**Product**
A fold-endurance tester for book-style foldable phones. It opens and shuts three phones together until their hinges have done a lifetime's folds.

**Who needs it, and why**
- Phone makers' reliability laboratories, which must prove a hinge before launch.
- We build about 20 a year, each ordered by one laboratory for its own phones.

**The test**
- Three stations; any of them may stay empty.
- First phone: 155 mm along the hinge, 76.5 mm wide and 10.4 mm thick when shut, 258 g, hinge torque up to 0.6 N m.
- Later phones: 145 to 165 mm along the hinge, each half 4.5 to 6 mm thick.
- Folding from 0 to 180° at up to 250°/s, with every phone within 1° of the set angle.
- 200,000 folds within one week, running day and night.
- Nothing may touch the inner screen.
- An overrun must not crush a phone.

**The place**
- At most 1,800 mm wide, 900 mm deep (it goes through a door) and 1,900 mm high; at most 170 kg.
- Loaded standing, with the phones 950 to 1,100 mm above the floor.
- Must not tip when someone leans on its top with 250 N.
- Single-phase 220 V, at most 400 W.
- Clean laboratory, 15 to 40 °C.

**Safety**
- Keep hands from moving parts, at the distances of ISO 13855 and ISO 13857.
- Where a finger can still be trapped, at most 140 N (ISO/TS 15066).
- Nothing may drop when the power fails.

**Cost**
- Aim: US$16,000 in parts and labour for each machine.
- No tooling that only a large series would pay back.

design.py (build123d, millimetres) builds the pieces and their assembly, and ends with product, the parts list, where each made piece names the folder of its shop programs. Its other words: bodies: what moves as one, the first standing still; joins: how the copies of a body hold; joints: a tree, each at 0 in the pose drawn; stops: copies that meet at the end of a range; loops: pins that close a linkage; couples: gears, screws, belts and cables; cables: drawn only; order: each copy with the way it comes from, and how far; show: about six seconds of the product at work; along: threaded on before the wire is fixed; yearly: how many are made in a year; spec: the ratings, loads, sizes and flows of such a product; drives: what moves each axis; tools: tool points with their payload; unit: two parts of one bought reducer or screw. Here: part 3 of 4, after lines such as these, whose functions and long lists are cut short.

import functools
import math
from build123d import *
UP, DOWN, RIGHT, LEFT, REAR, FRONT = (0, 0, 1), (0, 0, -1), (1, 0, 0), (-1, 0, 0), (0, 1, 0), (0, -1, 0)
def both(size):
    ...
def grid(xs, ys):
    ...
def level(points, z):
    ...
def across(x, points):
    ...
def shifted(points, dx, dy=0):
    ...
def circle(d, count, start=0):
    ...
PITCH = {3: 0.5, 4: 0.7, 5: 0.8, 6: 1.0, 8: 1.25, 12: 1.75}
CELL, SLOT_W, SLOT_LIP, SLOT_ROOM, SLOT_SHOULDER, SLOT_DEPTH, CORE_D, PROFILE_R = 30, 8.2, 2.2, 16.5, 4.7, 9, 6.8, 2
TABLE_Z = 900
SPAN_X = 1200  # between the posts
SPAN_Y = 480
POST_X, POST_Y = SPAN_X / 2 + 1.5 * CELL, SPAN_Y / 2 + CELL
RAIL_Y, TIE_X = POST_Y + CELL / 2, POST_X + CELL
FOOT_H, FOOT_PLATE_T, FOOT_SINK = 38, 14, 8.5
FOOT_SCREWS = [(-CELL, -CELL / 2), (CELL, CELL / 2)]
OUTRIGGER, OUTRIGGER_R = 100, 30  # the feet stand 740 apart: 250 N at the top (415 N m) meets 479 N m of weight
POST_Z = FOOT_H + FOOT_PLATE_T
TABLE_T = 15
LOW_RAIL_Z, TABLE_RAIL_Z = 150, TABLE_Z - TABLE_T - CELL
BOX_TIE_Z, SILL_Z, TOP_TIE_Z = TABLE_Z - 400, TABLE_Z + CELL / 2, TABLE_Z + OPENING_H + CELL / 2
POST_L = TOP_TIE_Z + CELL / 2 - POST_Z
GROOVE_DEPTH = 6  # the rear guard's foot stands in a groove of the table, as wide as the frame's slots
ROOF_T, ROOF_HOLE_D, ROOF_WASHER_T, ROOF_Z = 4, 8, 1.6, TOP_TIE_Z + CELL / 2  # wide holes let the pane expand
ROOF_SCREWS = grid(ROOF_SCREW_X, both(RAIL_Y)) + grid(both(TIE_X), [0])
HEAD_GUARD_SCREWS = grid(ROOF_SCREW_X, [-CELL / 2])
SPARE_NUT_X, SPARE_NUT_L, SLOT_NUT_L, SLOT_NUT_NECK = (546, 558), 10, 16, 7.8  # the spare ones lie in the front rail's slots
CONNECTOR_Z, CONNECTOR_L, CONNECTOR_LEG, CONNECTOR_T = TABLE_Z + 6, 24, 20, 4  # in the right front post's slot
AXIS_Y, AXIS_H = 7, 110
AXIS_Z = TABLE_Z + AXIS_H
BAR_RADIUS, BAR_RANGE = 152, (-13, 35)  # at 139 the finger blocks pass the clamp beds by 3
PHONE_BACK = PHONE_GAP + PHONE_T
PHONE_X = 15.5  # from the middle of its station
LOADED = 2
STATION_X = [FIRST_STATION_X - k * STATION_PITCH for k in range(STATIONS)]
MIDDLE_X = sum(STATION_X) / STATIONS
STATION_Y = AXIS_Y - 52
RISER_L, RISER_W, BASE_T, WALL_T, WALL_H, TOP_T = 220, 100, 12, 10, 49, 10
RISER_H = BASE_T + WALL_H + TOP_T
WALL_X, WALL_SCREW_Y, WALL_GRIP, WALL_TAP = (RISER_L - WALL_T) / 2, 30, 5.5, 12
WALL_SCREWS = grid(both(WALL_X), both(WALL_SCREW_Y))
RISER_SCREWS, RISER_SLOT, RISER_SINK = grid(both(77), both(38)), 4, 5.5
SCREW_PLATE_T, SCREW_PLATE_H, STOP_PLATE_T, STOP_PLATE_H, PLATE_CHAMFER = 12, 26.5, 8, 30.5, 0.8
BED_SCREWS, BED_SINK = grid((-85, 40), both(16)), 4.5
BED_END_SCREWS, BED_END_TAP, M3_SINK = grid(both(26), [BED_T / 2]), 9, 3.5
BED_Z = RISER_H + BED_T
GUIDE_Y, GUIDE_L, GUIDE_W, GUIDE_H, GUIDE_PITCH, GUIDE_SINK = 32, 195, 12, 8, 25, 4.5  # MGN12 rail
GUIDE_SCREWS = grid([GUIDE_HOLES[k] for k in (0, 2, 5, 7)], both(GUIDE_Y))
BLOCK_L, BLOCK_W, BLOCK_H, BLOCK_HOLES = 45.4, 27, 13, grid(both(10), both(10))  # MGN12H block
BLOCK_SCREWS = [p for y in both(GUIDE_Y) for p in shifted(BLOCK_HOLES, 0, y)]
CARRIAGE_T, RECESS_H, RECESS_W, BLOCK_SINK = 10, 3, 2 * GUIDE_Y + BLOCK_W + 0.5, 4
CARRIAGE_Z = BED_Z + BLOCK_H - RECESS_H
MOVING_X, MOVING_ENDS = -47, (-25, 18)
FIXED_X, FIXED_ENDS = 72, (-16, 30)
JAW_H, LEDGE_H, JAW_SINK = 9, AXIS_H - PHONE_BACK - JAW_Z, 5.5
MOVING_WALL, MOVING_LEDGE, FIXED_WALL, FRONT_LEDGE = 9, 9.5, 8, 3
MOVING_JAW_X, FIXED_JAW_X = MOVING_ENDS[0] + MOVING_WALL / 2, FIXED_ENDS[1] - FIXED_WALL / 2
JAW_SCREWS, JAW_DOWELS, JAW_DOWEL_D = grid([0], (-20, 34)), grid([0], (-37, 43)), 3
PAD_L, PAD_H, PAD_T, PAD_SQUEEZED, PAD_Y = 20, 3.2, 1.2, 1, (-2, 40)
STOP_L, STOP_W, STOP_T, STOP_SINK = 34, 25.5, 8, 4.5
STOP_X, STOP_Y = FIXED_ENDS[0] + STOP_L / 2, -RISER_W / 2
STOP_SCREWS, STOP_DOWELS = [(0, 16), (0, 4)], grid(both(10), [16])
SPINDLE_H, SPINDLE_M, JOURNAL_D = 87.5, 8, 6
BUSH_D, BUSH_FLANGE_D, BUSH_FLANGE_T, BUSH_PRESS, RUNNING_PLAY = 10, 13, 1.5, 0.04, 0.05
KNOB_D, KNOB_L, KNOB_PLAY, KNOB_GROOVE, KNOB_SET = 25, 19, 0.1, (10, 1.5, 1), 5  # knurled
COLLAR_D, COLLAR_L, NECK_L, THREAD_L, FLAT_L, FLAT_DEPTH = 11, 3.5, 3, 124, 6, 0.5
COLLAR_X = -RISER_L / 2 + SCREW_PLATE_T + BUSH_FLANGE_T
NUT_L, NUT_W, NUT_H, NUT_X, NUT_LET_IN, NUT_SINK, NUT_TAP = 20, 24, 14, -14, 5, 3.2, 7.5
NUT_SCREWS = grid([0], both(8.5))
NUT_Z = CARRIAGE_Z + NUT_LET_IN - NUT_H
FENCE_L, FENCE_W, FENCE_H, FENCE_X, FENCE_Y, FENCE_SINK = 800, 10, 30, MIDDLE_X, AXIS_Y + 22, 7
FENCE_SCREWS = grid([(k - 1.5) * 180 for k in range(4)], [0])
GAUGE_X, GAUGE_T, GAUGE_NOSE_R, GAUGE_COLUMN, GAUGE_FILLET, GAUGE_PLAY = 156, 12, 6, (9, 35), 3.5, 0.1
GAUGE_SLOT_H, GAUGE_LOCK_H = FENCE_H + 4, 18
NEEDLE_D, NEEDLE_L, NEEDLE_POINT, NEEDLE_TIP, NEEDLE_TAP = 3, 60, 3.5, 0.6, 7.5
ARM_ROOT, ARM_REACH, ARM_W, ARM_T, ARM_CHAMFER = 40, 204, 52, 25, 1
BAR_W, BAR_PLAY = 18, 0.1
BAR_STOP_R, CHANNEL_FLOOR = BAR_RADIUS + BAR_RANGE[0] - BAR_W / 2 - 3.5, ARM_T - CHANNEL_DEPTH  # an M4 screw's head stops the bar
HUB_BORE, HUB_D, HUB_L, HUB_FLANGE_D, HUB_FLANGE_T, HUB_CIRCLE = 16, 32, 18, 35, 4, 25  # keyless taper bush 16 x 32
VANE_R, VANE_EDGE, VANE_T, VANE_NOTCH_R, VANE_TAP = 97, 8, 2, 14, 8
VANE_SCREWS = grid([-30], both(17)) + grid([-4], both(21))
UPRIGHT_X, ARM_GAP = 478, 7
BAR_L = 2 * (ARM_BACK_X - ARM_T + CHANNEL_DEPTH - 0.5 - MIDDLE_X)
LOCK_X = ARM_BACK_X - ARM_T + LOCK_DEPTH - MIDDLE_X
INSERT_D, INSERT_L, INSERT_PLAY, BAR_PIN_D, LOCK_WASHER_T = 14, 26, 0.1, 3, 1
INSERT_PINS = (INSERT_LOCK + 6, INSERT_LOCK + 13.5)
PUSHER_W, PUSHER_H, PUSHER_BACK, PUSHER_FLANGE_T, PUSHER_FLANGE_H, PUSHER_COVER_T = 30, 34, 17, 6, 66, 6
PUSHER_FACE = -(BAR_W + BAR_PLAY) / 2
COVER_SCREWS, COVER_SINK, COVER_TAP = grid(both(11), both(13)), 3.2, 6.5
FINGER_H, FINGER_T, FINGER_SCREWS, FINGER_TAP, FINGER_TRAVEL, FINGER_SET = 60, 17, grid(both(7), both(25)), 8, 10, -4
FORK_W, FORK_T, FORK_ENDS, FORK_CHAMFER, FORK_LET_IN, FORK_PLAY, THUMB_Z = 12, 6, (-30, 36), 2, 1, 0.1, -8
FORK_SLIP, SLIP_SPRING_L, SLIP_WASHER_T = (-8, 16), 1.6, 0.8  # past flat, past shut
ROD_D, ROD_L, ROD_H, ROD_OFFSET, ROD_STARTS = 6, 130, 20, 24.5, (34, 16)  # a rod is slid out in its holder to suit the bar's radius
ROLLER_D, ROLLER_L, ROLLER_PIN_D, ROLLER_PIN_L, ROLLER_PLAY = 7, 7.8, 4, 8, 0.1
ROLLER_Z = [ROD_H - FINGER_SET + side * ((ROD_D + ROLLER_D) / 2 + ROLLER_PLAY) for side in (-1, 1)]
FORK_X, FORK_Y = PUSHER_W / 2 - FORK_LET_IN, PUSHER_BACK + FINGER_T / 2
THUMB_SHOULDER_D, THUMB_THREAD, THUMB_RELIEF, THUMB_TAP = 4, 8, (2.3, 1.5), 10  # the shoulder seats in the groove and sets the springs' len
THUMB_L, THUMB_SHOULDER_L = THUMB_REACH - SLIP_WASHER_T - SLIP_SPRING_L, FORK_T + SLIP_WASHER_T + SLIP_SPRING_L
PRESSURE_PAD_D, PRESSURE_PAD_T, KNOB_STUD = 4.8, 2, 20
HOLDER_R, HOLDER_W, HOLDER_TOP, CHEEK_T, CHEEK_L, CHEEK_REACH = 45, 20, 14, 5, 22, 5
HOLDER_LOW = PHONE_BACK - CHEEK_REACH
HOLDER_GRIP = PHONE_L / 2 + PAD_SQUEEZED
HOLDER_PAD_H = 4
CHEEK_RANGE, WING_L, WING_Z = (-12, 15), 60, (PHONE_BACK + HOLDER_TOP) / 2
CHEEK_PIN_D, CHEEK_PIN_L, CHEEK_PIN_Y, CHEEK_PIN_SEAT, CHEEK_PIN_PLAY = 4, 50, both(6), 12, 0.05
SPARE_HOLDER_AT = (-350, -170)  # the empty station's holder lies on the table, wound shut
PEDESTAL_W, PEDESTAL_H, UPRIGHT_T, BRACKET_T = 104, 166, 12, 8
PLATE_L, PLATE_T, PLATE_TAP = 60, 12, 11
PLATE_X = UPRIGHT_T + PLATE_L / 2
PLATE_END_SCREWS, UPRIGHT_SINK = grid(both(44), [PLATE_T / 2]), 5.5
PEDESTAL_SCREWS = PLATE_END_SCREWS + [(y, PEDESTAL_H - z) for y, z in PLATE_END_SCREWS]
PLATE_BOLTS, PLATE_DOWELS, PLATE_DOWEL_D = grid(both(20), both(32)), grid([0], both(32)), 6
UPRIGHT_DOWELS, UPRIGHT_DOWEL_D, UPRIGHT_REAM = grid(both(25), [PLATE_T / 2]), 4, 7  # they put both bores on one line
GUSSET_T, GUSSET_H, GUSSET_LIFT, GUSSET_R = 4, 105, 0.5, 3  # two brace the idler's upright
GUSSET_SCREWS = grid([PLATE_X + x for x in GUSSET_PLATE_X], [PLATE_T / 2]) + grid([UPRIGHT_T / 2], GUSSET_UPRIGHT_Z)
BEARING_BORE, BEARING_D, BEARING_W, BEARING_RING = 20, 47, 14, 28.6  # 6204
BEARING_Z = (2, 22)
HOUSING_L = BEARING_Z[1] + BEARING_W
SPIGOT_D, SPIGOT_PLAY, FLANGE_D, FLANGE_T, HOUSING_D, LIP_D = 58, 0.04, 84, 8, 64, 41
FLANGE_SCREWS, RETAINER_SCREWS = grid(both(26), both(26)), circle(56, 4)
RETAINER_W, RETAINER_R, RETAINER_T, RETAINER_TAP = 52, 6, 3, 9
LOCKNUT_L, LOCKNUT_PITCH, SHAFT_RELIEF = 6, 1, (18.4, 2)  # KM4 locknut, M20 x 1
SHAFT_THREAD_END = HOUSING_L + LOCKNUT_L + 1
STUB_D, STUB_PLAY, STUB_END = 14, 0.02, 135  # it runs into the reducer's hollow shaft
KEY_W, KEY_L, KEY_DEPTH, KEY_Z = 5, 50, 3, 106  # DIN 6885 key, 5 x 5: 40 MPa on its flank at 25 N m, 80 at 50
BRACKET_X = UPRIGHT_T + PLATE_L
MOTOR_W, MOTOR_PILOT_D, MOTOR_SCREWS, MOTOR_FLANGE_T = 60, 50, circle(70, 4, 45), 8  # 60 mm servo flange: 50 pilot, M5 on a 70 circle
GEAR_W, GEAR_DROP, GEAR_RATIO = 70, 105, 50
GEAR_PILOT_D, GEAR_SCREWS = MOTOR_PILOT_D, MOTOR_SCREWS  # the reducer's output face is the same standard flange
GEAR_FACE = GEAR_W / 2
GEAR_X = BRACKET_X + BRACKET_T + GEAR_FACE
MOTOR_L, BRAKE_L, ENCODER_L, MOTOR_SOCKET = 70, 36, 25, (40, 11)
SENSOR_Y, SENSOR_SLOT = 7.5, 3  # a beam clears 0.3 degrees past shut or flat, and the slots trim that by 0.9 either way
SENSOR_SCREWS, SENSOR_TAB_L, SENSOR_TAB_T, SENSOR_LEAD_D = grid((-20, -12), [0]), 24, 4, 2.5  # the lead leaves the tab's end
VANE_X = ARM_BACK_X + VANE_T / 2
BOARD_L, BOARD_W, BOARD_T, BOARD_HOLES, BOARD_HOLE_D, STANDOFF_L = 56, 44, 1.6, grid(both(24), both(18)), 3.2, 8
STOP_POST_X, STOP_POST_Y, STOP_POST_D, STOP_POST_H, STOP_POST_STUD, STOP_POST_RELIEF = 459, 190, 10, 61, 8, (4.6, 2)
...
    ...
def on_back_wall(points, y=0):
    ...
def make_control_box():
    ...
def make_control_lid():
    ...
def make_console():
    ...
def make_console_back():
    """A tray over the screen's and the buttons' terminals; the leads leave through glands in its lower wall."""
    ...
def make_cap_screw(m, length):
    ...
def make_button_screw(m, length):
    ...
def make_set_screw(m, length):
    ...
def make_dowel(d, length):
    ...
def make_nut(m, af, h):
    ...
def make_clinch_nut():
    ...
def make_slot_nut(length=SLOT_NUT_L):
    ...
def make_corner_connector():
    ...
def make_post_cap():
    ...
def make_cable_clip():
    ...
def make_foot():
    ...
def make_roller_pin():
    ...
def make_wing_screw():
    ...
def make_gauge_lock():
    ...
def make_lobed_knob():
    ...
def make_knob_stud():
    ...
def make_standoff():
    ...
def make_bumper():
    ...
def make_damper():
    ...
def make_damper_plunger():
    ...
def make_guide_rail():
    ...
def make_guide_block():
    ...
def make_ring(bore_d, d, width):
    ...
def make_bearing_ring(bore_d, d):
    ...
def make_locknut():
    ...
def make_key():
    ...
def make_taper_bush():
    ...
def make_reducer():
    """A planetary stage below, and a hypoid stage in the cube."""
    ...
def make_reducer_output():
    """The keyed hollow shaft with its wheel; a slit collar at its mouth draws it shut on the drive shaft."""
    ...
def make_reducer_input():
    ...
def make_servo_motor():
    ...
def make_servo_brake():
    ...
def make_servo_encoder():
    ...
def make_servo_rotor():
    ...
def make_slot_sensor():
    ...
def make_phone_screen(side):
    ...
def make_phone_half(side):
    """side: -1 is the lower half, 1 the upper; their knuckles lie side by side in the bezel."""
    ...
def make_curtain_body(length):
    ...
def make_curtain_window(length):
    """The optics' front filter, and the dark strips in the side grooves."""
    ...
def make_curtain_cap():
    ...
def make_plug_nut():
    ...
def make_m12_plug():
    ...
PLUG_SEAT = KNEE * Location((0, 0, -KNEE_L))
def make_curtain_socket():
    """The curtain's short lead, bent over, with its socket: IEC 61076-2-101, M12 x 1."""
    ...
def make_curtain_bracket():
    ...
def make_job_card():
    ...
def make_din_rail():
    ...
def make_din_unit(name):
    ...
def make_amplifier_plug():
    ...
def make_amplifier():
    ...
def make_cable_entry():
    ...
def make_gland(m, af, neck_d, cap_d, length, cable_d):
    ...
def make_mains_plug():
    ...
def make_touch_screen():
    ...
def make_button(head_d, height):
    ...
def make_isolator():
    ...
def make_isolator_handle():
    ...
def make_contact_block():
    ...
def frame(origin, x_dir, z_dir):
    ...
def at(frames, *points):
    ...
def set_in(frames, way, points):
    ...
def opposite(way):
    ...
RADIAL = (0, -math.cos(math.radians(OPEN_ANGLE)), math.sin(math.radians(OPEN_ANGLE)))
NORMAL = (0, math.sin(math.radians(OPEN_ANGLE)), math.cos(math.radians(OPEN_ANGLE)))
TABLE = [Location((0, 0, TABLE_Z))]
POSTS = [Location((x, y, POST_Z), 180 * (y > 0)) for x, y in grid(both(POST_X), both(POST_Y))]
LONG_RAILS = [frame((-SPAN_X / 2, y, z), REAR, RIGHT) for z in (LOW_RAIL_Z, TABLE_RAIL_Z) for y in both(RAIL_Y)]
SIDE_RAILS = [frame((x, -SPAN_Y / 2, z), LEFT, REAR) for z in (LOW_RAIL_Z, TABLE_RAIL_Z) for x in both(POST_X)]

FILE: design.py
LONG_TIES = [frame((-SPAN_X / 2, y, z), REAR, RIGHT) for y, z in ((RAIL_Y, BOX_TIE_Z), (-RAIL_Y, TOP_TIE_Z), (RAIL_Y, TOP_TIE_Z))]
SIDE_TIES = [frame((x, -SPAN_Y / 2, z), LEFT, REAR) for z in (SILL_Z, TOP_TIE_Z) for x in both(TIE_X)]
RISERS = [Location((x, STATION_Y, TABLE_Z)) for x in STATION_X]
MOVING, FIXED = at(RISERS, (MOVING_X, 0, CARRIAGE_Z)), at(RISERS, (FIXED_X, 0, CARRIAGE_Z))
MOVING_JAWS, FIXED_JAWS = at(MOVING, (MOVING_JAW_X, 0, CARRIAGE_T)), at(FIXED, (FIXED_JAW_X, 0, CARRIAGE_T))
FRONT_STOPS = at(FIXED, (STOP_X, STOP_Y, CARRIAGE_T))
CLAMP_SCREWS = [r * frame((COLLAR_X, 0, SPINDLE_H), UP, RIGHT) for r in RISERS]
KNOBS = [r * frame((-RISER_L / 2 - KNOB_PLAY, 0, SPINDLE_H), UP, LEFT) for r in RISERS]
GAUGE = [frame((GAUGE_X, AXIS_Y, AXIS_Z), REAR, RIGHT)]
SIDES = [(UPRIGHT_X, RIGHT), (2 * MIDDLE_X - UPRIGHT_X, LEFT)]  # drive, idler
PEDESTALS = [frame((x, AXIS_Y, TABLE_Z), way, UP) for x, way in SIDES]
UPRIGHTS = [p * frame((0, 0, 0), REAR, RIGHT) for p in PEDESTALS]
HOUSINGS = at(UPRIGHTS, (0, AXIS_H, 0))
SHAFTS = [frame((x, AXIS_Y, AXIS_Z), RADIAL, way) for x, way in SIDES]
ARMS = [frame((x - way[0] * ARM_GAP, AXIS_Y, AXIS_Z), RADIAL, opposite(way)) for x, way in SIDES]
DRIVE = PEDESTALS[:1]
GUSSET_PLANES = [PEDESTALS[1] * frame((0, y, 0), RIGHT, FRONT) for y in (-PEDESTAL_W / 2, PEDESTAL_W / 2 + GUSSET_T)]
GEAR = at(DRIVE, (GEAR_X, 0, AXIS_H))
MOTOR = at(GEAR, (0, 0, -GEAR_DROP))
MOTOR_PLUGS = set_in(MOTOR, FRONT, [(0, MOTOR_SOCKET[0], MOTOR_SOCKET[1] - z) for z in (MOTOR_L, MOTOR_L + BRAKE_L, MOTOR_L + BRAKE_L + ENCODER_L)])
BOARD = at(DRIVE, (PLATE_X, 0, PLATE_T + STANDOFF_L))
SENSORS = at(TABLE, *level(grid([VANE_X], [AXIS_Y + y for y in both(SENSOR_Y)]), 0))
HOOD = at(TABLE, (HOOD_X, AXIS_Y, 0))
SWING = [frame((0, AXIS_Y, AXIS_Z), RIGHT, NORMAL)]
BAR = at(SWING, (MIDDLE_X, -BAR_RADIUS, 0))
LOCKS = [p for way in (UP, DOWN) for p in set_in(BAR, way, [(x, 0, way[2] * ARM_W / 2) for x in (LOCK_X, -LOCK_X)])]
PUSHERS = at(SWING, *[(x + PHONE_X - ROD_OFFSET, -BAR_RADIUS, 0) for x in STATION_X])
FINGERS = at(PUSHERS, (0, FORK_Y, FINGER_SET))
FORKS = at(FINGERS, (FORK_X, 0, 0))
LOWER_HALVES = [Location((x + PHONE_X, AXIS_Y, AXIS_Z)) for x in STATION_X[:LOADED]]
UPPER_HALVES = at(SWING, *[(x + PHONE_X, 0, 0) for x in STATION_X[:LOADED]])
HOLDERS = at(UPPER_HALVES, (0, -HOLDER_R, 0)) + at(TABLE, (*SPARE_HOLDER_AT, -HOLDER_LOW))
RODS = [h * frame((0, y, ROD_H), RIGHT, FRONT) for h, y in zip(HOLDERS, [HOLDER_R - start for start in ROD_STARTS] + [ROD_L / 2])]
CHEEKS = HOLDERS[:LOADED] + at(HOLDERS[LOADED:], (-CHEEK_RANGE[0], 0, 0))
WING_SCREWS = [cheek * frame((CHEEK_ENDS[0], 0, WING_Z), REAR, LEFT) for cheek in CHEEKS]
SLIP_SEATS = set_in(FORKS, RIGHT, [(FORK_T, 0, THUMB_Z)])
CURTAINS = [Location((x, y, z), 180 * (x < 0)) for z, _, y in CURTAIN_SPANS for x in (CURTAIN_X, -CURTAIN_X)]
CURTAIN_ENDS = [c * end for k, c in enumerate(CURTAINS) for end in (Location(), frame((0, 0, CURTAIN_SPANS[k // 2][1]), RIGHT, DOWN))]
SOCKETS = [Location((x, y, z - CURTAIN_BRACKET_T), 180 * (x > 0)) for z, _, y in CURTAIN_SPANS for x in (CURTAIN_X, -CURTAIN_X)]
PLUGS = [socket * PLUG_SEAT for socket in SOCKETS]
CURTAIN_MOUNTS = [frame((side * SPAN_X / 2, y + CURTAIN_SLOT_Y, z + dz), UP, (-side, 0, 0))
                  for z, length, y in CURTAIN_SPANS for side in (1, -1) for dz in (-CURTAIN_SCREW_DROP, length + CURTAIN_SCREW_DROP)]
BOX = [Location((BOX_X, RAIL_Y - CELL / 2, BOX_Z))]
PANEL = [BOX[0] * frame((0, -SHEET_T, 0), RIGHT, FRONT)]
LID = at(BOX, (0, -BOX_D, 0))
EARTH_STUDS = at(PANEL, (*EARTH_AT, 0)) + set_in(LID, REAR, on_back_wall([EARTH_AT]))
BONDS = [frame((BOND_X, RAIL_Y - CELL / 2, TABLE_RAIL_Z - CELL / 2), RIGHT, FRONT), frame((BOND_X, FENCE_Y, TABLE_Z - TABLE_T), RIGHT, DOWN)]
CLIPS = [frame((side * POST_X, SPAN_Y / 2, CLIP_Z[0]), (-side, 0, 0), FRONT) for side in (-1, 1)] + [frame((TIE_X + CELL / 2, -RAIL_Y, z), REAR, RIGHT) for z in CLIP_Z]
MAINS_PLUG = [frame((TIE_X + 2 * CELL, RAIL_Y + 60, MAINS_PLUG_D / 2), RIGHT, REAR)]
ISOLATOR = [frame((POST_X, -POST_Y - CELL, ISOLATOR_Z), RIGHT, FRONT)]
ROOF = [Location((0, 0, ROOF_Z))]
HEAD = [frame((0, CELL - TABLE_W / 2, ROOF_Z), LEFT, REAR)]
STRIP = at(TABLE, (0, -TABLE_W / 2, 0))
SPARE_NUTS = [frame((x, -TABLE_W / 2, TABLE_RAIL_Z + z - (SLOT_W - SLOT_NUT_NECK) / 2), RIGHT, FRONT) for x, z in grid(SPARE_NUT_X, both(CELL / 2))]
CONNECTOR = [frame((SPAN_X / 2, -RAIL_Y, CONNECTOR_Z + CONNECTOR_L / 2), UP, LEFT)]
CONSOLE = [frame((TIE_X + CELL / 2, -RAIL_Y - CONSOLE_SCREWS[0][1], CONSOLE_Z), DOWN, RIGHT)]


def end_screws(frames, cells, length):
    return [p for f in frames for way, z in ((DOWN, -SLOT_LIP), (UP, length + SLOT_LIP)) for p in set_in([f], way, level(cores(cells), z))]


def pads(jaws, face, way):
    return [j * frame((face, y, JAW_H - PAD_H / 2), REAR, way) for j in jaws for y in PAD_Y]


def din_place(name):
    return PANEL[0] * Location((DIN_UNITS[name][0], DIN_Z, DIN_H))


def to_cable_hole(k):
    """Corners of an upper curtain's lead, from above its hole in the table to its plug."""
    knee, plug = ((PLUGS[k] * Location((0, 0, -PLUG_L - out))).position for out in (PLUG_TAIL, 0))
    return [Vector(*CABLE_HOLES[1 - k], knee.Z), knee, plug]


def marker_place():
    hole, knee, _ = to_cable_hole(0)
    way = (hole - knee).normalized()
    return frame(knee + way * PLUG_TAIL, UP, way)


def copies(piece, places):
    return [place * piece for place in places]


if __name__ == "__main__":
    slot_nut, clinch_nut, pad, rail_screw, guide_block = make_slot_nut(), make_clinch_nut(), make_pad(), make_button_screw(8, 20), make_guide_block()
    pedestal_plate, m12_plug, plug_nut = make_pedestal_plate(), make_m12_plug(), make_plug_nut()
    assembly = Compound(children=[
        *copies(make_post(), POSTS),  # Post
        *copies(make_post_cap(), at(POSTS, (0, 0, POST_L))),  # Post cap
        *copies(make_foot_plate(), at(POSTS, (0, 0, -FOOT_PLATE_T))),  # Foot plate

        *copies(make_cap_screw(8, 20), set_in(POSTS, DOWN, level(FOOT_SCREWS, FOOT_SINK - FOOT_PLATE_T))),  # Foot screw
        *copies(make_foot(), at(POSTS, (0, -OUTRIGGER, -POST_Z))),  # Foot
        *copies(make_nut(12, 18, 6), at(POSTS, (0, -OUTRIGGER, -FOOT_PLATE_T - 6))),  # Foot nut
        *copies(make_long_rail(), LONG_RAILS),  # Long rail
        *copies(make_side_rail(), SIDE_RAILS),  # Side rail
        *copies(make_long_tie(), LONG_TIES),  # Long tie
        *copies(make_side_tie(), SIDE_TIES),  # Side tie
        *copies(rail_screw, end_screws(LONG_RAILS, 2, SPAN_X) + end_screws(SIDE_RAILS, 2, SPAN_Y)),  # Rail screw
        *copies(rail_screw, end_screws(LONG_TIES, 1, SPAN_X) + end_screws(SIDE_TIES, 1, SPAN_Y)),  # Tie screw
        TABLE[0] * make_table(),  # Table-1
        *copies(slot_nut, [Location((x, y, TABLE_Z - TABLE_T), 90 * (abs(x) == POST_X)) for x, y in TABLE_SCREWS]),  # Table nut
        *copies(make_cap_screw(6, 16), at(TABLE, *level(TABLE_SCREWS, -TABLE_SINK))),  # Table screw
        frame((0, RAIL_Y, TABLE_Z - GROOVE_DEPTH), RIGHT, FRONT) * make_rear_guard(),  # Rear guard-1
        *copies(make_side_guard(), [frame((x, 0, TABLE_Z + CELL - SLOT_DEPTH), REAR, RIGHT) for x in both(TIE_X)]),  # Side guard
        ROOF[0] * make_roof(),  # Roof-1
        *copies(slot_nut, [Location((x, y, ROOF_Z), 90 * (abs(x) == TIE_X)) for x, y in ROOF_SCREWS]),  # Roof nut
        *copies(make_ring(6.4, 12, ROOF_WASHER_T), at(ROOF, *level(ROOF_SCREWS, ROOF_T))),  # Roof washer
        *copies(make_button_screw(6, 12), at(ROOF, *level(ROOF_SCREWS, ROOF_T + ROOF_WASHER_T))),  # Roof screw
        HEAD[0] * make_head_guard(),  # Head guard-1
        *copies(slot_nut, at(HEAD, *level(HEAD_GUARD_SCREWS, 0))),  # Head guard nut
        *copies(make_ring(6.4, 12, ROOF_WASHER_T), at(HEAD, *level(HEAD_GUARD_SCREWS, ROOF_T))),  # Head guard washer
        *copies(make_button_screw(6, 12), at(HEAD, *level(HEAD_GUARD_SCREWS, ROOF_T + ROOF_WASHER_T))),  # Head guard screw
        STRIP[0] * make_front_strip(),  # Front strip-1
        *copies(make_button_screw(4, 8), at(STRIP, *level(STRIP_SCREWS, SHEET_T))),  # Strip screw
        *copies(make_slot_nut(SPARE_NUT_L), SPARE_NUTS),  # Spare nut
        CONNECTOR[0] * make_corner_connector(),  # Corner connector-1
        *copies(make_set_screw(6, 8), at(CONNECTOR, (0, 0, 8 - SLOT_DEPTH))),  # Connector screw
        frame((CARD_X, -TABLE_W / 2, TABLE_Z - TABLE_T - CARD_H / 2), RIGHT, FRONT) * make_job_card(),  # Job card-1

        *copies(make_riser_base(), RISERS),  # Riser base
        *copies(make_cap_screw(5, 14), at(RISERS, *level(RISER_SCREWS, BASE_T - RISER_SINK))),  # Riser screw
        *copies(make_riser_wall(), at(RISERS, *level(grid(both(WALL_X), [0]), BASE_T))),  # Riser wall
        *copies(make_cap_screw(4, 16), set_in(RISERS, DOWN, level(WALL_SCREWS, BASE_T - WALL_GRIP))),  # Wall screw
        *copies(make_riser_top(), at(RISERS, (0, 0, BASE_T + WALL_H))),  # Riser top
        *copies(make_cap_screw(4, 16), at(RISERS, *level(WALL_SCREWS, BASE_T + WALL_H + WALL_GRIP))),  # Top screw
        *copies(make_clamp_bed(), at(RISERS, (0, 0, RISER_H))),  # Clamp bed
        *copies(make_cap_screw(4, 12), at(RISERS, *level(BED_SCREWS, BED_Z - BED_SINK))),  # Bed screw
        *copies(make_guide_rail(), at(RISERS, *level(grid([0], both(GUIDE_Y)), BED_Z))),  # Guide rail
        *copies(make_cap_screw(3, 8), at(RISERS, *level(GUIDE_SCREWS, BED_Z + GUIDE_H - GUIDE_SINK))),  # Guide screw
        *copies(guide_block, at(RISERS, *level(grid([MOVING_X], both(GUIDE_Y)), BED_Z))),  # Moving block
        *copies(guide_block, at(RISERS, *level(grid([FIXED_X], both(GUIDE_Y)), BED_Z))),  # Fixed block
        *copies(make_moving_carriage(), MOVING),  # Moving carriage
        *copies(make_fixed_carriage(), FIXED),  # Fixed carriage
        *copies(make_cap_screw(3, 6), at(MOVING + FIXED, *level(BLOCK_SCREWS, CARRIAGE_T - BLOCK_SINK))),  # Block screw
        *copies(make_clamp_nut(), at(MOVING, (NUT_X, 0, NUT_LET_IN - NUT_H))),  # Clamp nut
        *copies(make_cap_screw(3, 8), at(MOVING, *level(shifted(NUT_SCREWS, NUT_X), CARRIAGE_T - NUT_SINK))),  # Nut screw
        *copies(make_moving_jaw(), MOVING_JAWS),  # Moving jaw
        *copies(make_fixed_jaw(), FIXED_JAWS),  # Fixed jaw
        *copies(make_front_stop(), FRONT_STOPS),  # Front stop
        *copies(make_dowel(JAW_DOWEL_D, 10), at(MOVING_JAWS + FIXED_JAWS, *level(JAW_DOWELS, -5)) + at(FRONT_STOPS, *level(STOP_DOWELS, -5))),  # Jaw dowel
        *copies(make_cap_screw(3, 8), at(MOVING_JAWS + FIXED_JAWS, *level(JAW_SCREWS, JAW_H - JAW_SINK)) + at(FRONT_STOPS, *level(STOP_SCREWS, STOP_T - STOP_SINK))),  # Jaw screw
        *copies(pad, pads(MOVING_JAWS, MOVING_WALL / 2, RIGHT) + pads(FIXED_JAWS, -FIXED_WALL / 2, LEFT)),  # Jaw pad
        *copies(make_clamp_screw(), CLAMP_SCREWS),  # Clamp screw
        *copies(make_screw_plate(), at(RISERS, (-RISER_L / 2, 0, RISER_H))),  # Screw plate
        *copies(make_clamp_bush(), set_in(RISERS, LEFT, [(SCREW_PLATE_T - RISER_L / 2, 0, SPINDLE_H)])),  # Clamp bush
        *copies(make_cap_screw(3, 16), set_in(RISERS, LEFT, across(M3_SINK - RISER_L / 2, shifted(BED_END_SCREWS, 0, RISER_H)))),  # Left end screw
        *copies(make_stop_plate(), at(RISERS, (RISER_L / 2, 0, RISER_H))),  # Stop plate
        *copies(make_cap_screw(3, 12), set_in(RISERS, RIGHT, across(RISER_L / 2 - M3_SINK, shifted(STOP_PLATE_SCREWS, 0, RISER_H)))),  # Right end screw
        *copies(make_clamp_knob(), KNOBS),  # Clamp knob
        *copies(make_set_screw(4, 8), set_in(KNOBS, RIGHT, [(FLAT_X + 8, 0, KNOB_SET)])),  # Knob set screw

        Location((FENCE_X, FENCE_Y, TABLE_Z)) * make_fence(),  # Fence-1
        *copies(make_cap_screw(4, 30), at(TABLE, *level(shifted(FENCE_SCREWS, FENCE_X, FENCE_Y), FENCE_H - FENCE_SINK))),  # Fence screw
        GAUGE[0] * make_gauge_stand(),  # Gauge stand-1
        GAUGE[0] * make_gauge_needle(),  # Gauge needle-1
        *copies(make_set_screw(3, 4), set_in(GAUGE, LEFT, [(-(NEEDLE_D - RUNNING_PLAY) / 2 - 4, 0, 0)])),  # Needle set screw
        *copies(make_gauge_lock(), set_in(TABLE, REAR, [(GAUGE_X, FENCE_Y + FENCE_W / 2 + 16, GAUGE_LOCK_H)])),  # Gauge lock
        *copies(make_stop_post(), at(TABLE, *level(STOP_POSTS, 0))),  # Stop post
        *copies(make_bumper(), at(TABLE, *level(STOP_POSTS, STOP_POST_H))),  # Bumper
        *copies(make_damper_post(), at(TABLE, *level(DAMPER_POSTS, 0))),  # Damper post
        *copies(make_nut(DAMPER_M, *DAMPER_NUT), at(TABLE, *level(DAMPER_POSTS, DAMPER_POST_H))),  # Damper nut
        *copies(make_damper(), at(TABLE, *level(DAMPER_POSTS, DAMPER_TOP))),  # Damper
        *copies(make_damper_plunger(), at(TABLE, *level(DAMPER_POSTS, DAMPER_TOP))),  # Damper plunger

        *copies(pedestal_plate, at(PEDESTALS, (PLATE_X, 0, 0)) + at(DRIVE, (PLATE_X, 0, PEDESTAL_H - PLATE_T))),  # Pedestal plate
        *copies(make_dowel(PLATE_DOWEL_D, 16), at(TABLE, *level(TABLE_DOWELS, -TABLE_REAM))),  # Pedestal dowel
        *copies(make_cap_screw(6, 25), set_in(TABLE, DOWN, level(TABLE_BOLTS, -TABLE_T))),  # Pedestal bolt
        *copies(make_upright(), UPRIGHTS),  # Upright
        *copies(make_cap_screw(5, 16), set_in(UPRIGHTS[:1], DOWN, level(PEDESTAL_SCREWS, UPRIGHT_SINK)) + set_in(UPRIGHTS[1:], DOWN, level(PLATE_END_SCREWS, UPRIGHT_SINK))),  # Upright screw
        *copies(make_dowel(UPRIGHT_DOWEL_D, 12), at(UPRIGHTS, *level(UPRIGHT_DOWELS, UPRIGHT_T - 6))),  # Upright dowel
        *copies(make_gusset(), GUSSET_PLANES),  # Gusset
        *copies(make_cap_screw(5, 12), at(GUSSET_PLANES[:1], *level(GUSSET_SCREWS, GUSSET_T)) + set_in(GUSSET_PLANES[1:], DOWN, level(GUSSET_SCREWS, 0))),  # Gusset screw
        *copies(make_bearing_housing(), HOUSINGS),  # Bearing housing
        *copies(make_cap_screw(5, 16), at(HOUSINGS, *level(FLANGE_SCREWS, UPRIGHT_T + FLANGE_T))),  # Housing screw
        *copies(make_bearing_ring(BEARING_RING + 0.2, BEARING_D), at(HOUSINGS, *[(0, 0, z) for z in BEARING_Z])),  # Outer ring
        *copies(make_bearing_ring(BEARING_BORE, BEARING_RING), at(SHAFTS, *[(0, 0, z) for z in BEARING_Z])),  # Inner ring
        *copies(make_bearing_retainer(), at(HOUSINGS, (0, 0, HOUSING_L))),  # Bearing retainer
        *copies(make_cap_screw(4, 10), at(HOUSINGS, *level(RETAINER_SCREWS, HOUSING_L + RETAINER_T))),  # Retainer screw
        SHAFTS[0] * make_drive_shaft(),  # Drive shaft-1
        SHAFTS[1] * make_idler_shaft(),  # Idler shaft-1
        *copies(make_locknut(), at(SHAFTS, (0, 0, HOUSING_L))),  # Locknut
        SHAFTS[0] * Location((STUB_D / 2 - KEY_DEPTH, 0, KEY_Z)) * make_key(),  # Key-1
        UPRIGHTS[0] * Location((0, 0, BRACKET_X)) * make_reducer_bracket(),  # Reducer bracket-1
        *copies(make_cap_screw(5, 16), at(UPRIGHTS[:1], *level(PEDESTAL_SCREWS, BRACKET_X + BRACKET_T))),  # Bracket screw
        GEAR[0] * make_reducer(),  # Reducer-1
        SHAFTS[0] * Location((0, 0, GEAR_X)) * make_reducer_output(),  # Reducer output-1
        GEAR[0] * make_reducer_input(),  # Reducer input-1
        *copies(make_cap_screw(5, 16), set_in(GEAR, LEFT, across(-GEAR_FACE - BRACKET_T, GEAR_SCREWS))),  # Reducer screw
        MOTOR[0] * make_servo_motor(),  # Servo motor-1
        MOTOR[0] * make_servo_rotor(),  # Servo rotor-1
        MOTOR[0] * Location((0, 0, -MOTOR_L)) * make_servo_brake(),  # Servo brake-1
        MOTOR[0] * Location((0, 0, -MOTOR_L - BRAKE_L)) * make_servo_encoder(),  # Servo encoder-1
        *copies(make_cap_screw(5, 16), set_in(MOTOR, DOWN, level(MOTOR_SCREWS, -MOTOR_FLANGE_T))),  # Motor screw
        *copies(m12_plug, MOTOR_PLUGS),  # Motor plug
        *copies(plug_nut, at(MOTOR_PLUGS, (0, 0, -PLUG_NUT_L))),  # Motor plug nut
        *copies(make_standoff(), at(BOARD, *level(BOARD_HOLES, -STANDOFF_L))),  # Standoff
        BOARD[0] * make_junction_board(),  # Junction board-1
        *copies(make_cap_screw(3, 6), at(BOARD, *level(BOARD_HOLES, BOARD_T))),  # Board screw
        *copies(make_slot_sensor(), SENSORS),  # Limit sensor
        *copies(make_cap_screw(3, 10), at(SENSORS, *level(SENSOR_SCREWS, SENSOR_TAB_T))),  # Sensor screw
        HOOD[0] * make_drive_cover(),  # Drive cover-1
        *copies(make_button_screw(4, 8), at(HOOD, *level(HOOD_SCREWS, SHEET_T))),  # Cover screw

        *copies(make_arm(), ARMS),  # Arm
        *copies(make_taper_bush(), at(ARMS, (0, 0, ARM_T))),  # Taper bush
        *copies(make_cap_screw(4, 16), at(ARMS, *level(circle(HUB_CIRCLE, 6), ARM_T + HUB_FLANGE_T))),  # Hub screw
        *copies(make_cap_screw(4, 6), at(ARMS, (BAR_STOP_R, 0, CHANNEL_FLOOR))),  # Bar stop screw
        ARMS[0] * make_vane(),  # Vane-1
        *copies(make_button_screw(4, 8), set_in(ARMS[:1], DOWN, level(VANE_SCREWS, -VANE_T))),  # Vane screw
        BAR[0] * make_crossbar(),  # Crossbar-1
        *copies(make_bar_insert(), [BAR[0] * frame((side * BAR_L / 2, 0, 0), UP, (-side, 0, 0)) for side in (1, -1)]),  # Bar insert
        *copies(make_ring(1.8, BAR_PIN_D, BAR_W), set_in(BAR, REAR, [(side * (BAR_L / 2 - x), -BAR_W / 2, 0) for side in (1, -1) for x in INSERT_PINS])),  # Bar pin
        *copies(make_ring(5.3, 10, LOCK_WASHER_T), LOCKS),  # Lock washer
        *copies(make_cap_screw(5, 25), at(LOCKS, (0, 0, LOCK_WASHER_T))),  # Lock screw
        *copies(make_pusher_body(), PUSHERS),  # Pusher body
        *copies(make_pusher_cover(), [p * frame((0, PUSHER_FACE, 0), RIGHT, FRONT) for p in PUSHERS]),  # Pusher cover
        *copies(make_cap_screw(3, 8), set_in(PUSHERS, FRONT, on_back_wall(COVER_SCREWS, PUSHER_FACE - PUSHER_COVER_T + COVER_SINK))),  # Pusher screw
        *copies(make_pressure_pad(), at(PUSHERS, (0, 0, BAR_W / 2))),  # Pressure pad
        *copies(make_knob_stud(), at(PUSHERS, (0, 0, BAR_W / 2 + PRESSURE_PAD_T + KNOB_STUD))),  # Knob stud
        *copies(make_lobed_knob(), at(PUSHERS, (0, 0, BAR_W / 2 + PRESSURE_PAD_T + KNOB_STUD))),  # Lobed knob
        *copies(make_finger_block(), FINGERS),  # Finger block
        *copies(make_cap_screw(3, 12), set_in(FINGERS, FRONT, on_back_wall(FINGER_SCREWS, -FINGER_T / 2 - PUSHER_FLANGE_T))),  # Finger screw
        *copies(make_fork(), FORKS),  # Fork
        *copies(make_ring(4.3, 9, SLIP_WASHER_T), SLIP_SEATS),  # Slip washer
        *copies(make_ring(4.2, 8, SLIP_SPRING_L), at(SLIP_SEATS, (0, 0, SLIP_WASHER_T))),  # Slip spring
        *copies(make_thumb_screw(), at(SLIP_SEATS, (0, 0, SLIP_WASHER_T + SLIP_SPRING_L))),  # Thumb screw
        *copies(make_roller_pin(), set_in(FORKS, RIGHT, across(FORK_T, grid([0], ROLLER_Z)))),  # Roller pin
        *copies(make_roller(), set_in(FORKS, RIGHT, across(FORK_T + ROLLER_PLAY, grid([0], ROLLER_Z)))),  # Roller

        *copies(make_phone_half(-1), LOWER_HALVES),  # Phone lower half
        *copies(make_phone_screen(-1), LOWER_HALVES),  # Phone lower screen
        *copies(make_phone_half(1), UPPER_HALVES),  # Phone upper half
        *copies(make_phone_screen(1), UPPER_HALVES),  # Phone upper screen
        *copies(make_holder(), HOLDERS),  # Holder
        *copies(make_holder_cheek(), CHEEKS),  # Holder cheek
        *copies(make_dowel(CHEEK_PIN_D, CHEEK_PIN_L), set_in(CHEEKS, RIGHT, across(CHEEK_ENDS[1] - CHEEK_PIN_SEAT, grid(CHEEK_PIN_Y, [WING_Z])))),  # Cheek pin
        *copies(make_holder_pad(), [h * frame((side * HOLDER_GRIP, 0, PHONE_BACK - HOLDER_PAD_H / 2), REAR, (-side, 0, 0)) for side, row in ((1, HOLDERS), (-1, CHEEKS)) for h in row]),  # Holder pad
        *copies(make_wing_screw(), WING_SCREWS),  # Wing screw
        *copies(make_dowel(ROD_D, ROD_L), RODS),  # Holder rod
        *copies(make_set_screw(4, 5), set_in(HOLDERS, DOWN, [(0, 0, ROD_H - ROD_D / 2 - 5)])),  # Rod set screw

        *copies(make_curtain_body(UPPER_CURTAIN_L), CURTAINS[:2]),  # Upper curtain
        *copies(make_curtain_window(UPPER_CURTAIN_L), CURTAINS[:2]),  # Upper window
        *copies(make_curtain_body(LOWER_CURTAIN_L), CURTAINS[2:]),  # Lower curtain
        *copies(make_curtain_window(LOWER_CURTAIN_L), CURTAINS[2:]),  # Lower window
        *copies(make_curtain_cap(), CURTAIN_ENDS),  # Curtain cap
        *copies(make_curtain_bracket(), CURTAIN_ENDS),  # Curtain bracket
        *copies(make_button_screw(3, CAP_SCREW_L), set_in(CURTAIN_ENDS, DOWN, level(CAP_SCREWS, -CURTAIN_BRACKET_T))),  # Curtain cap screw
        *copies(make_curtain_socket(), SOCKETS),  # Curtain socket
        *copies(m12_plug, PLUGS),  # Curtain plug
        *copies(plug_nut, at(PLUGS, (0, 0, -PLUG_NUT_L))),  # Plug nut
        marker_place() * make_ring(CURTAIN_LEAD_D, MARKER_D, MARKER_L),  # Cable tag-1
        *copies(slot_nut, CURTAIN_MOUNTS),  # Curtain nut
        *copies(make_button_screw(6, 10), at(CURTAIN_MOUNTS, (0, 0, CURTAIN_BRACKET_T))),  # Curtain screw

        BOX[0] * make_control_box(),  # Control box-1
        *copies(slot_nut, at(PANEL, *level(BOX_MOUNTS, -SHEET_T))),  # Box nut
        *copies(make_button_screw(6, 10), at(PANEL, *level(BOX_MOUNTS, 0))),  # Box screw
        *copies(clinch_nut, set_in(BOX, REAR, on_back_wall(DIN_SCREWS + AMP_SCREWS) + on_back_wall(LID_SCREWS, SHEET_T - BOX_D)) + at(BOX, *level(ENTRY_SCREWS, SHEET_T - BOX_H / 2))),  # Clinch nut
        *copies(make_dowel(EARTH_D, 12), at(EARTH_STUDS, (0, 0, -SHEET_T))),  # Earth stud
        *copies(make_nut(4, 7, 3.2), at(EARTH_STUDS, (0, 0, 1.5))),  # Earth nut
        *copies(make_ring(4.3, 8, 1), at(EARTH_STUDS, (0, 0, 0.5))),  # Earth lug
        *copies(make_ring(4.3, 8, 0.5), EARTH_STUDS),  # Earth washer
        BONDS[0] * slot_nut,  # Bond nut-1
        *copies(make_ring(6.4, 11, 0.7), BONDS),  # Bond washer
        *copies(make_ring(6.4, 12, 1), at(BONDS, (0, 0, 0.7))),  # Bond lug
        *copies(make_button_screw(6, 10), at(BONDS, (0, 0, 1.7))),  # Bond screw
        *copies(make_cable_clip(), CLIPS),  # Cable clip
        PANEL[0] * Location((DIN_X, DIN_Z, DIN_H)) * make_din_rail(),  # DIN rail-1
        *copies(make_button_screw(4, 6), at(PANEL, *level(DIN_SCREWS, 1))),  # DIN screw
        *copies(make_button_screw(4, 8), at(PANEL, *level(AMP_SCREWS, 3))),  # Amplifier screw
        din_place("breaker") * make_din_unit("breaker"),  # Breaker-1
        din_place("filter") * make_din_unit("filter"),  # Mains filter-1
        din_place("supply") * make_din_unit("supply"),  # Power supply-1
        din_place("terminals") * make_din_unit("terminals"),  # Terminal block-1
        din_place("plc") * make_din_unit("plc"),  # PLC-1
        din_place("safety") * make_din_unit("safety"),  # Safety relay-1
        din_place("relay") * make_din_unit("relay"),  # Brake relay-1
        PANEL[0] * Location((AMP_X, DIN_Z, 0)) * make_amplifier(),  # Servo amplifier-1
        *copies(make_amplifier_plug(), at(PANEL, *[(AMP_X, DIN_Z + y, AMP_SIZE[2]) for y in AMP_SOCKETS.values()])),  # Amplifier plug

        BOX[0] * frame((*ENTRY_AT, -BOX_H / 2), RIGHT, DOWN) * make_cable_entry(),  # Cable entry-1
        *copies(make_button_screw(4, 16), set_in(BOX, DOWN, level(ENTRY_SCREWS, -BOX_H / 2 - ENTRY_T))),  # Entry screw
        *copies(make_gland(16, 19, 15.2, 21.2, 25, 8), set_in(BOX, DOWN, [(*GLAND_AT, -BOX_H / 2)]) + set_in(ISOLATOR, FRONT, ISOLATOR_GLANDS)),  # Mains gland
        *copies(make_nut(16, 22, 5), at(BOX, (*GLAND_AT, SHEET_T - BOX_H / 2))),  # Gland nut
        MAINS_PLUG[0] * make_mains_plug(),  # Mains plug-1
        LID[0] * make_control_lid(),  # Control lid-1
        *copies(make_button_screw(4, 6), set_in(LID, FRONT, on_back_wall(LID_SCREWS, -SHEET_T))),  # Lid screw
        ISOLATOR[0] * make_isolator(),  # Isolator-1
        *copies(make_isolator_handle(), at(ISOLATOR, (0, 0, ISOLATOR_SIZE[2]))),  # Isolator handle
        *copies(slot_nut, [place * Rotation(0, 0, 90) for place in at(ISOLATOR, *level(ISOLATOR_SCREWS, 0))]),  # Isolator nut
        *copies(make_button_screw(6, 12), at(ISOLATOR, *level(ISOLATOR_SCREWS, ISOLATOR_LUG_T))),  # Isolator screw
        CONSOLE[0] * make_console(),  # Console-1
        *copies(slot_nut, at(CONSOLE, *level(CONSOLE_SCREWS, 0))),  # Console nut
        *copies(make_button_screw(6, 12), at(CONSOLE, *level(CONSOLE_SCREWS, CONSOLE_T))),  # Console screw
        CONSOLE[0] * frame((SCREEN_AT[0], 0, SCREEN_AT[1]), RIGHT, FRONT) * make_touch_screen(),  # Touch screen-1
        *copies(make_button_screw(4, 10), set_in(CONSOLE, FRONT, on_back_wall(SCREEN_SCREWS, -SCREEN_BEZEL_T))),  # Screen screw
        *copies(make_button(40, 32), set_in(CONSOLE, FRONT, on_back_wall([STOP_BUTTON_AT]))),  # Stop button
        *copies(make_button(22, 12), set_in(CONSOLE, FRONT, on_back_wall([RESET_BUTTON_AT]))),  # Reset button
        *copies(make_button(22, 12), set_in(CONSOLE, FRONT, on_back_wall([RELEASE_BUTTON_AT]))),  # Release button
        *copies(make_contact_block(), set_in(CONSOLE, REAR, on_back_wall(BUTTONS, CONSOLE_T))),  # Contact block
        CONSOLE[0] * make_console_back(),  # Console back-1
        *copies(make_button_screw(4, 6), set_in(CONSOLE, REAR, on_back_wall(BACK_SCREWS, CONSOLE_T + SHEET_T))),  # Back screw
        *copies(make_gland(12, 15, 12, 16.7, 22, 6), set_in(CONSOLE, RIGHT, across(BACK_W / 2, CONSOLE_GLANDS))),  # Console gland
        *copies(make_nut(12, 17, 5), set_in(CONSOLE, LEFT, across(BACK_W / 2 - SHEET_T, CONSOLE_GLANDS))),  # Console gland nut
    ])


def span(name, first, last):
    return [f"{name}-{k}" for k in range(first, last + 1)]


def every(name, count):
    return span(name, 1, count)


def share(name, index, each=1):
    """The copies of the index-th station or side, from 0."""
    return span(name, index * each + 1, (index + 1) * each)


def thread(male, d, start, end, pitch=None):
    return {"male": male, "d": d, "pitch": pitch or PITCH[d], "from": list(start), "to": list(end)}


def axial(male, d, z0, z1, pitch=None):
    return [thread(male, d, (0, 0, z0), (0, 0, z1), pitch)]


def socket_thread(length):
    y, z = MOTOR_SOCKET[0], MOTOR_SOCKET[1] - length
    return [thread(True, 12, (0, y, z), (0, y + SOCKET_L, z), 1)]


def made(folder, material="aluminium 6061-T6", finish="#dcddd9 satin anodised aluminium", **more):
    return {"folder": folder, "material": material, "finish": finish, **more}


def bought(name, finish=None, **more):
    return {"bought": name, **({"finish": finish} if finish else {}), **more}


def put(names, way=None, travel=30):
    return {"put": names if isinstance(names, list) else [names], **({"from": list(way), "travel": travel} if way else {})}


def group(name, *steps):
    return {"group": name, "steps": list(steps)}


def point(place, p=(0, 0, 0)):
    return list((place * Location(p)).position)


PROFILE = dict(material="aluminium 6063-T6", finish="#c9cccf anodised aluminium")
SHAFT = dict(material="steel C45", finish="steel", threads=axial(True, BEARING_BORE, HOUSING_L, SHAFT_THREAD_END, LOCKNUT_PITCH))
POST_STUD = axial(True, 6, -STOP_POST_RELIEF[1], -STOP_POST_STUD)
DAMPER = "hydraulic shock absorber M10 x 1, 6 mm stroke, 3 J, with positive stop"
PAINTED = dict(material="steel DC01", finish="#d9d9d3 paint")
SLOT_NUT = bought("T-slot nut M6, 30 series", "zinc steel", material="steel", threads=axial(False, 6, -0.4, -7.5))
BLOCK = bought("MGN12H linear guide block", "blackened steel", material="steel", grams=54,
               threads=[thread(False, 3, (x, y, BLOCK_H), (x, y, BLOCK_H - 4)) for x, y in BLOCK_HOLES])
REDUCER = "right-angle hollow-shaft reducer, 70 cube, 50:1, 25 N m, 5 arcmin, 14 keyed bore, clamp collars at input and output"
SERVO = "AC servo motor 220 V 200 W, 0.64 N m, 3000 rpm, with 24 V brake and batteryless multi-turn 17-bit absolute safety encoder"
PHONE = "foldable phone 155 x 76.5 x 10.4, shut"
CURTAIN = "safety light curtain 24 V, type 4, 14 mm resolution, 8 ms, with end brackets"
M12_PLUG, MOTOR_PLUG = "M12 plug, keyed, 8 pins, moulded on its lead", "M12 plug, keyed, screened, 250 V 8 A, moulded on its lead"
PLUG_NUT = dict(finish="nickel", material="brass", threads=axial(False, 12, PLUG_NUT_L, PLUG_NUT_L - SOCKET_L, 1))
LOBED_KNOB = "lobed knob 24, M6 x 20 stud"
ISOLATOR_SWITCH = "enclosed isolator switch, 2 poles and earth terminal, 230 V 16 A, with lockable handle"
BUTTON = dict(material="PA6", grams=30, threads=axial(True, 22, 0, -14, 1))
SCREWS = {"ISO4762 M3x6": ["Block screw", "Board screw"], "ISO4762 M3x8": ["Guide screw", "Nut screw", "Jaw screw", "Pusher screw"], "ISO4762 M3x10": ["Sensor screw"],
          "ISO4762 M3x12": ["Finger screw"], "ISO4762 M4x6": ["Bar stop screw"], "ISO4762 M4x10": ["Retainer screw"], "ISO4762 M4x12": ["Bed screw"],
          "ISO4762 M4x16": ["Wall screw", "Top screw"], "ISO4762 M4x30": ["Fence screw"], "ISO4762 M5x12": ["Gusset screw"], "ISO4762 M5x14": ["Riser screw"], "ISO4762 M5x25": ["Lock screw"],
          "ISO4762 M5x16": ["Upright screw", "Housing screw", "Bracket screw", "Reducer screw", "Motor screw"], "ISO4762 M6x16": ["Table screw"],
          "ISO4762 M6x25": ["Pedestal bolt"], "ISO4762 M8x20": ["Foot screw"], "ISO7380 M4x8": ["Cover screw", "Vane screw", "Amplifier screw", "Strip screw"],
          "ISO7380 M4x6": ["DIN screw", "Lid screw", "Back screw"], "ISO7380 M4x10": ["Screen screw"], "ISO7380 M4x16": ["Entry screw"],
          "ISO7380 M6x10": ["Curtain screw", "Box screw", "Bond screw"], "ISO7380 M6x12": ["Console screw", "Roof screw", "Head guard screw", "Isolator screw"],
          "ISO7380 M8x20": ["Rail screw", "Tie screw"], "ISO4026 M3x4": ["Needle set screw"], "ISO4026 M4x5": ["Rod set screw"], "ISO4026 M4x8": ["Knob set screw"],
          "ISO4026 M6x8": ["Connector screw"], "ISO7089 M4": ["Slip washer"], "ISO7089 M5": ["Lock washer"], "ISO7089 M6": ["Roof washer", "Head guard washer"],
          "ISO2338 3x10": ["Jaw dowel"], "ISO2338 4x12": ["Upright dowel"], "ISO2338 4x50": ["Cheek pin"], "ISO2338 6x16": ["Pedestal dowel"],
          "ISO4035 M10x1": ["Damper nut"], "ISO4035 M12": ["Foot nut"],
          "ISO4032 M4": ["Earth nut"], "CLINCH M4": ["Clinch nut"], "STUD M4x12": ["Earth stud"], "BEARING 6204": ["Inner ring", "Outer ring"]}

PIECES = {
    "Post": made("post", **PROFILE), "Long rail": made("long_rail", **PROFILE), "Side rail": made("side_rail", **PROFILE),
    "Long tie": made("long_tie", **PROFILE), "Side tie": made("side_tie", **PROFILE),
    "Foot plate": made("foot_plate", threads=[thread(False, 12, (0, -OUTRIGGER, 0), (0, -OUTRIGGER, FOOT_PLATE_T))]),
    "Table": made("table", finish="#aeada7 satin anodised aluminium", threads=[thread(False, 6, (x, y, 0), (x, y, -TABLE_TAP)) for x, y in TABLE_TAPS[6]]),
    "Rear guard": made("rear_guard", "PC", "#e4e3e6 plastic"), "Side guard": made("side_guard", "PC", "clear"), "Roof": made("roof", "PC", "clear"),
    "Head guard": made("head_guard", "PC", "clear"),
    "Riser base": made("riser_base"), "Riser wall": made("riser_wall"), "Riser top": made("riser_top"), "Clamp bed": made("clamp_bed"),
    "Screw plate": made("screw_plate"), "Stop plate": made("stop_plate"),
    "Moving carriage": made("moving_carriage", "steel C45", "nickel"), "Fixed carriage": made("fixed_carriage", "steel C45", "nickel"),
    "Moving jaw": made("moving_jaw"), "Fixed jaw": made("fixed_jaw"), "Front stop": made("front_stop"),
    "Jaw pad": made("pad", "rubber", "black rubber"), "Holder pad": made("holder_pad", "rubber", "black rubber"),
    "Clamp screw": made("clamp_screw", "steel C45", "blackened steel", threads=axial(True, SPINDLE_M, COLLAR_L + NECK_L, COLLAR_L + NECK_L + THREAD_L)),
    "Clamp bush": made("clamp_bush", "phosphor bronze", "bronze"),
    "Clamp nut": made("clamp_nut", "phosphor bronze", "bronze", threads=[thread(False, SPINDLE_M, *((x, 0, SPINDLE_H - NUT_Z) for x in both(NUT_L / 2)))]),
    "Clamp knob": made("clamp_knob"), "Fence": made("fence"), "Gauge stand": made("gauge_stand"),
    "Gauge needle": made("gauge_needle", "stainless steel 303", "stainless steel"),
    "Stop post": made("stop_post", "stainless steel 420", "stainless steel", threads=POST_STUD),
    "Damper post": made("damper_post", "stainless steel 303", "stainless steel",
                        threads=POST_STUD + axial(False, DAMPER_M, DAMPER_POST_H, DAMPER_POST_H - DAMPER_TAP, DAMPER_PITCH)),
    "Pedestal plate": made("pedestal_plate"), "Upright": made("upright"), "Reducer bracket": made("reducer_bracket"), "Bearing housing": made("bearing_housing"),
    "Bearing retainer": made("bearing_retainer", "stainless steel 304", "stainless steel"), "Gusset": made("gusset", "mild steel S235", PAINTED["finish"]),
    "Drive shaft": made("drive_shaft", **SHAFT), "Idler shaft": made("idler_shaft", **SHAFT),
    "Arm": made("arm"), "Vane": made("vane", "stainless steel 304", "stainless steel"), "Crossbar": made("crossbar"),
    "Bar insert": made("bar_insert", "stainless steel 303", "stainless steel"), "Drive cover": made("drive_cover", **PAINTED),
    "Front strip": made("front_strip", **PAINTED),
    "Junction board": made("junction_board", "FR4", "green plastic"),
    "Pusher body": made("pusher_body"), "Pusher cover": made("pusher_cover"), "Pressure pad": made("pressure_pad", "brass C360", "brass"),
    "Finger block": made("finger_block", threads=[thread(False, 3, (FORK_X, 0, THUMB_Z), (FORK_X - THUMB_TAP, 0, THUMB_Z))]),
    "Fork": made("fork", "steel C45", "blackened steel"), "Roller": made("roller", "acetal (POM)", "black plastic"),
    "Thumb screw": made("thumb_screw", "stainless steel 303", "stainless steel", threads=axial(True, 3, -THUMB_SHOULDER_L - THUMB_RELIEF[1], -THUMB_SHOULDER_L - THUMB_THREAD)),
    "Holder": made("holder"), "Holder cheek": made("holder_cheek"),
    "Control box": made("control_box", **PAINTED), "Control lid": made("control_lid", **PAINTED), "Console": made("console", "mild steel S235", PAINTED["finish"]),
    "Console back": made("console_back", **PAINTED),

    **{name: bought(size, "stainless steel") for size, names in SCREWS.items() for name in names},
    "Hub screw": bought("ISO4762 M4x16", "blackened steel"),
    "Left end screw": bought("ISO4762 M3x16", "nickel"), "Right end screw": bought("ISO4762 M3x12", "nickel"),  # class 12.9: they carry the clamp's thrust
    "Bar pin": bought("slotted spring pin ISO 8752 3 x 18", "blackened steel", material="steel"),
    "Post cap": bought("end cap 60 x 90, 30 series, with barbed pegs", "black plastic", material="PA6"),
    "Cable clip": bought("cable clip for an 8 mm slot, 45 wide", "black plastic", material="PA6"),
    "Table nut": SLOT_NUT, "Curtain nut": SLOT_NUT, "Box nut": SLOT_NUT, "Console nut": SLOT_NUT, "Bond nut": SLOT_NUT, "Roof nut": SLOT_NUT, "Isolator nut": SLOT_NUT,
    "Head guard nut": SLOT_NUT,
    "Spare nut": {**SLOT_NUT, "bought": "short T-slot nut M6, 30 series"}, "Corner connector": {**SLOT_NUT, "bought": "inner corner connector M6, 30 series"},
    "Cable tag": bought("cable marker tag for a 5 mm lead", "white plastic", material="PVC"),
    "Foot": bought("levelling foot 60, M12 x 50", "zinc steel", material="steel", grams=190, threads=axial(True, 12, 24, 70)),
    "Job card": bought("job card in a self-adhesive pocket", "white plastic", material="PVC", prop=True),
    "Guide rail": bought("MGN12 linear guide rail, 195 long", "steel", material="steel", grams=127), "Moving block": BLOCK, "Fixed block": BLOCK,
    "Gauge lock": bought("knurled thumb screw DIN 464 M4 x 16", "stainless steel", material="steel", threads=axial(True, 4, 0, -16)),
    "Bumper": bought("polyurethane bumper 12 x 14, M5 stud", "#e6e6ea plastic", material="TPU", grams=4, threads=axial(True, 5, 0, -8)),
    "Damper": bought(DAMPER, "blackened steel", material="steel", grams=20, threads=axial(True, DAMPER_M, 0, -DAMPER_L, DAMPER_PITCH)),
    "Damper plunger": bought(DAMPER, "steel", material="steel", grams=2),
    "Locknut": bought("bearing locknut KM4, M20 x 1", "steel", material="steel", threads=axial(False, BEARING_BORE, 0, LOCKNUT_L, LOCKNUT_PITCH)),
    "Key": bought("parallel key DIN 6885 A 5 x 5 x 50", "steel", material="steel"),
    "Taper bush": bought("keyless taper clamp bush 16 x 32, 100 N m", "steel", material="steel", grams=100,
                         threads=[thread(False, 4, (x, y, HUB_FLANGE_T - 8), (x, y, HUB_FLANGE_T - 19)) for x, y in circle(HUB_CIRCLE, 6)]),
    "Reducer": bought(REDUCER, "aluminium", material="aluminium", grams=1500,
                      threads=[thread(False, 5, (-GEAR_FACE, y, z), (10 - GEAR_FACE, y, z)) for y, z in GEAR_SCREWS]
                      + [thread(False, 5, (x, y, -GEAR_DROP), (x, y, 10 - GEAR_DROP)) for x, y in MOTOR_SCREWS]),
    "Reducer output": bought(REDUCER, "steel", material="steel", grams=420), "Reducer input": bought(REDUCER, "steel", material="steel", grams=340),
    "Servo motor": bought(SERVO, "black paint", material="steel", grams=700, threads=socket_thread(MOTOR_L)),
    "Servo rotor": bought(SERVO, "steel", material="steel", grams=300),
    "Servo brake": bought(SERVO, "dark grey paint", material="steel", grams=380, threads=socket_thread(BRAKE_L)),
    "Servo encoder": bought(SERVO, "red plastic", material="PA6", grams=70, threads=socket_thread(ENCODER_L)),
    "Motor plug": bought(MOTOR_PLUG, "black plastic", material="TPU", grams=8), "Motor plug nut": bought(MOTOR_PLUG, **PLUG_NUT),
    "Standoff": bought("hexagon standoff M3 x 8, male and female", "brass", material="brass", threads=axial(True, 3, 0, -6) + axial(False, 3, STANDOFF_L, 2)),
    "Limit sensor": bought("slot photo sensor 24 V 15 mA, 5 mm gap, NPN, slotted tab, with lead and plug", "black plastic", material="PBT", grams=8),
    "Lobed knob": bought(LOBED_KNOB, "black plastic", material="PA6"), "Knob stud": bought(LOBED_KNOB, "steel", material="steel", threads=axial(True, 6, 0, -KNOB_STUD)),
    "Roller pin": bought("shoulder screw 4 x 8, M3", "stainless steel", material="steel", threads=axial(True, 3, 0, -5)),
    "Slip spring": bought("disc springs DIN 2093 C 8 x 4.2 x 0.2, six in series: 2.7 free, 39 N at 1.6", "steel", material="spring steel", grams=0.4),
    "Wing screw": bought("wing screw M4 x 60", "stainless steel", material="steel", threads=axial(True, 4, 0, -WING_L)),
    "Holder rod": bought("hardened and ground linear shaft 6 x 130", "dark steel", material="steel"),
    "Phone lower half": bought(PHONE, "#8790a3 paint", material="aluminium", grams=124, prop=True),
    "Phone upper half": bought(PHONE, "#8790a3 paint", material="aluminium", grams=116, prop=True),
    "Phone lower screen": bought(PHONE, "#0e1029 plastic", material="PET", grams=9, prop=True),
    "Phone upper screen": bought(PHONE, "#0e1029 plastic", material="PET", grams=9, prop=True),
    "Upper curtain": bought(CURTAIN, "#d2bd82 paint", material="aluminium", grams=360), "Upper window": bought(CURTAIN, "black plastic", material="acrylic", grams=180),
    "Lower curtain": bought(CURTAIN, "#d2bd82 paint", material="aluminium", grams=270), "Lower window": bought(CURTAIN, "black plastic", material="acrylic", grams=135),
    "Curtain cap": bought(CURTAIN, "black plastic", material="PBT", grams=12, threads=[thread(False, 3, (x, y, 0), (x, y, CAP_SCREW_L)) for x, y in CAP_SCREWS]),
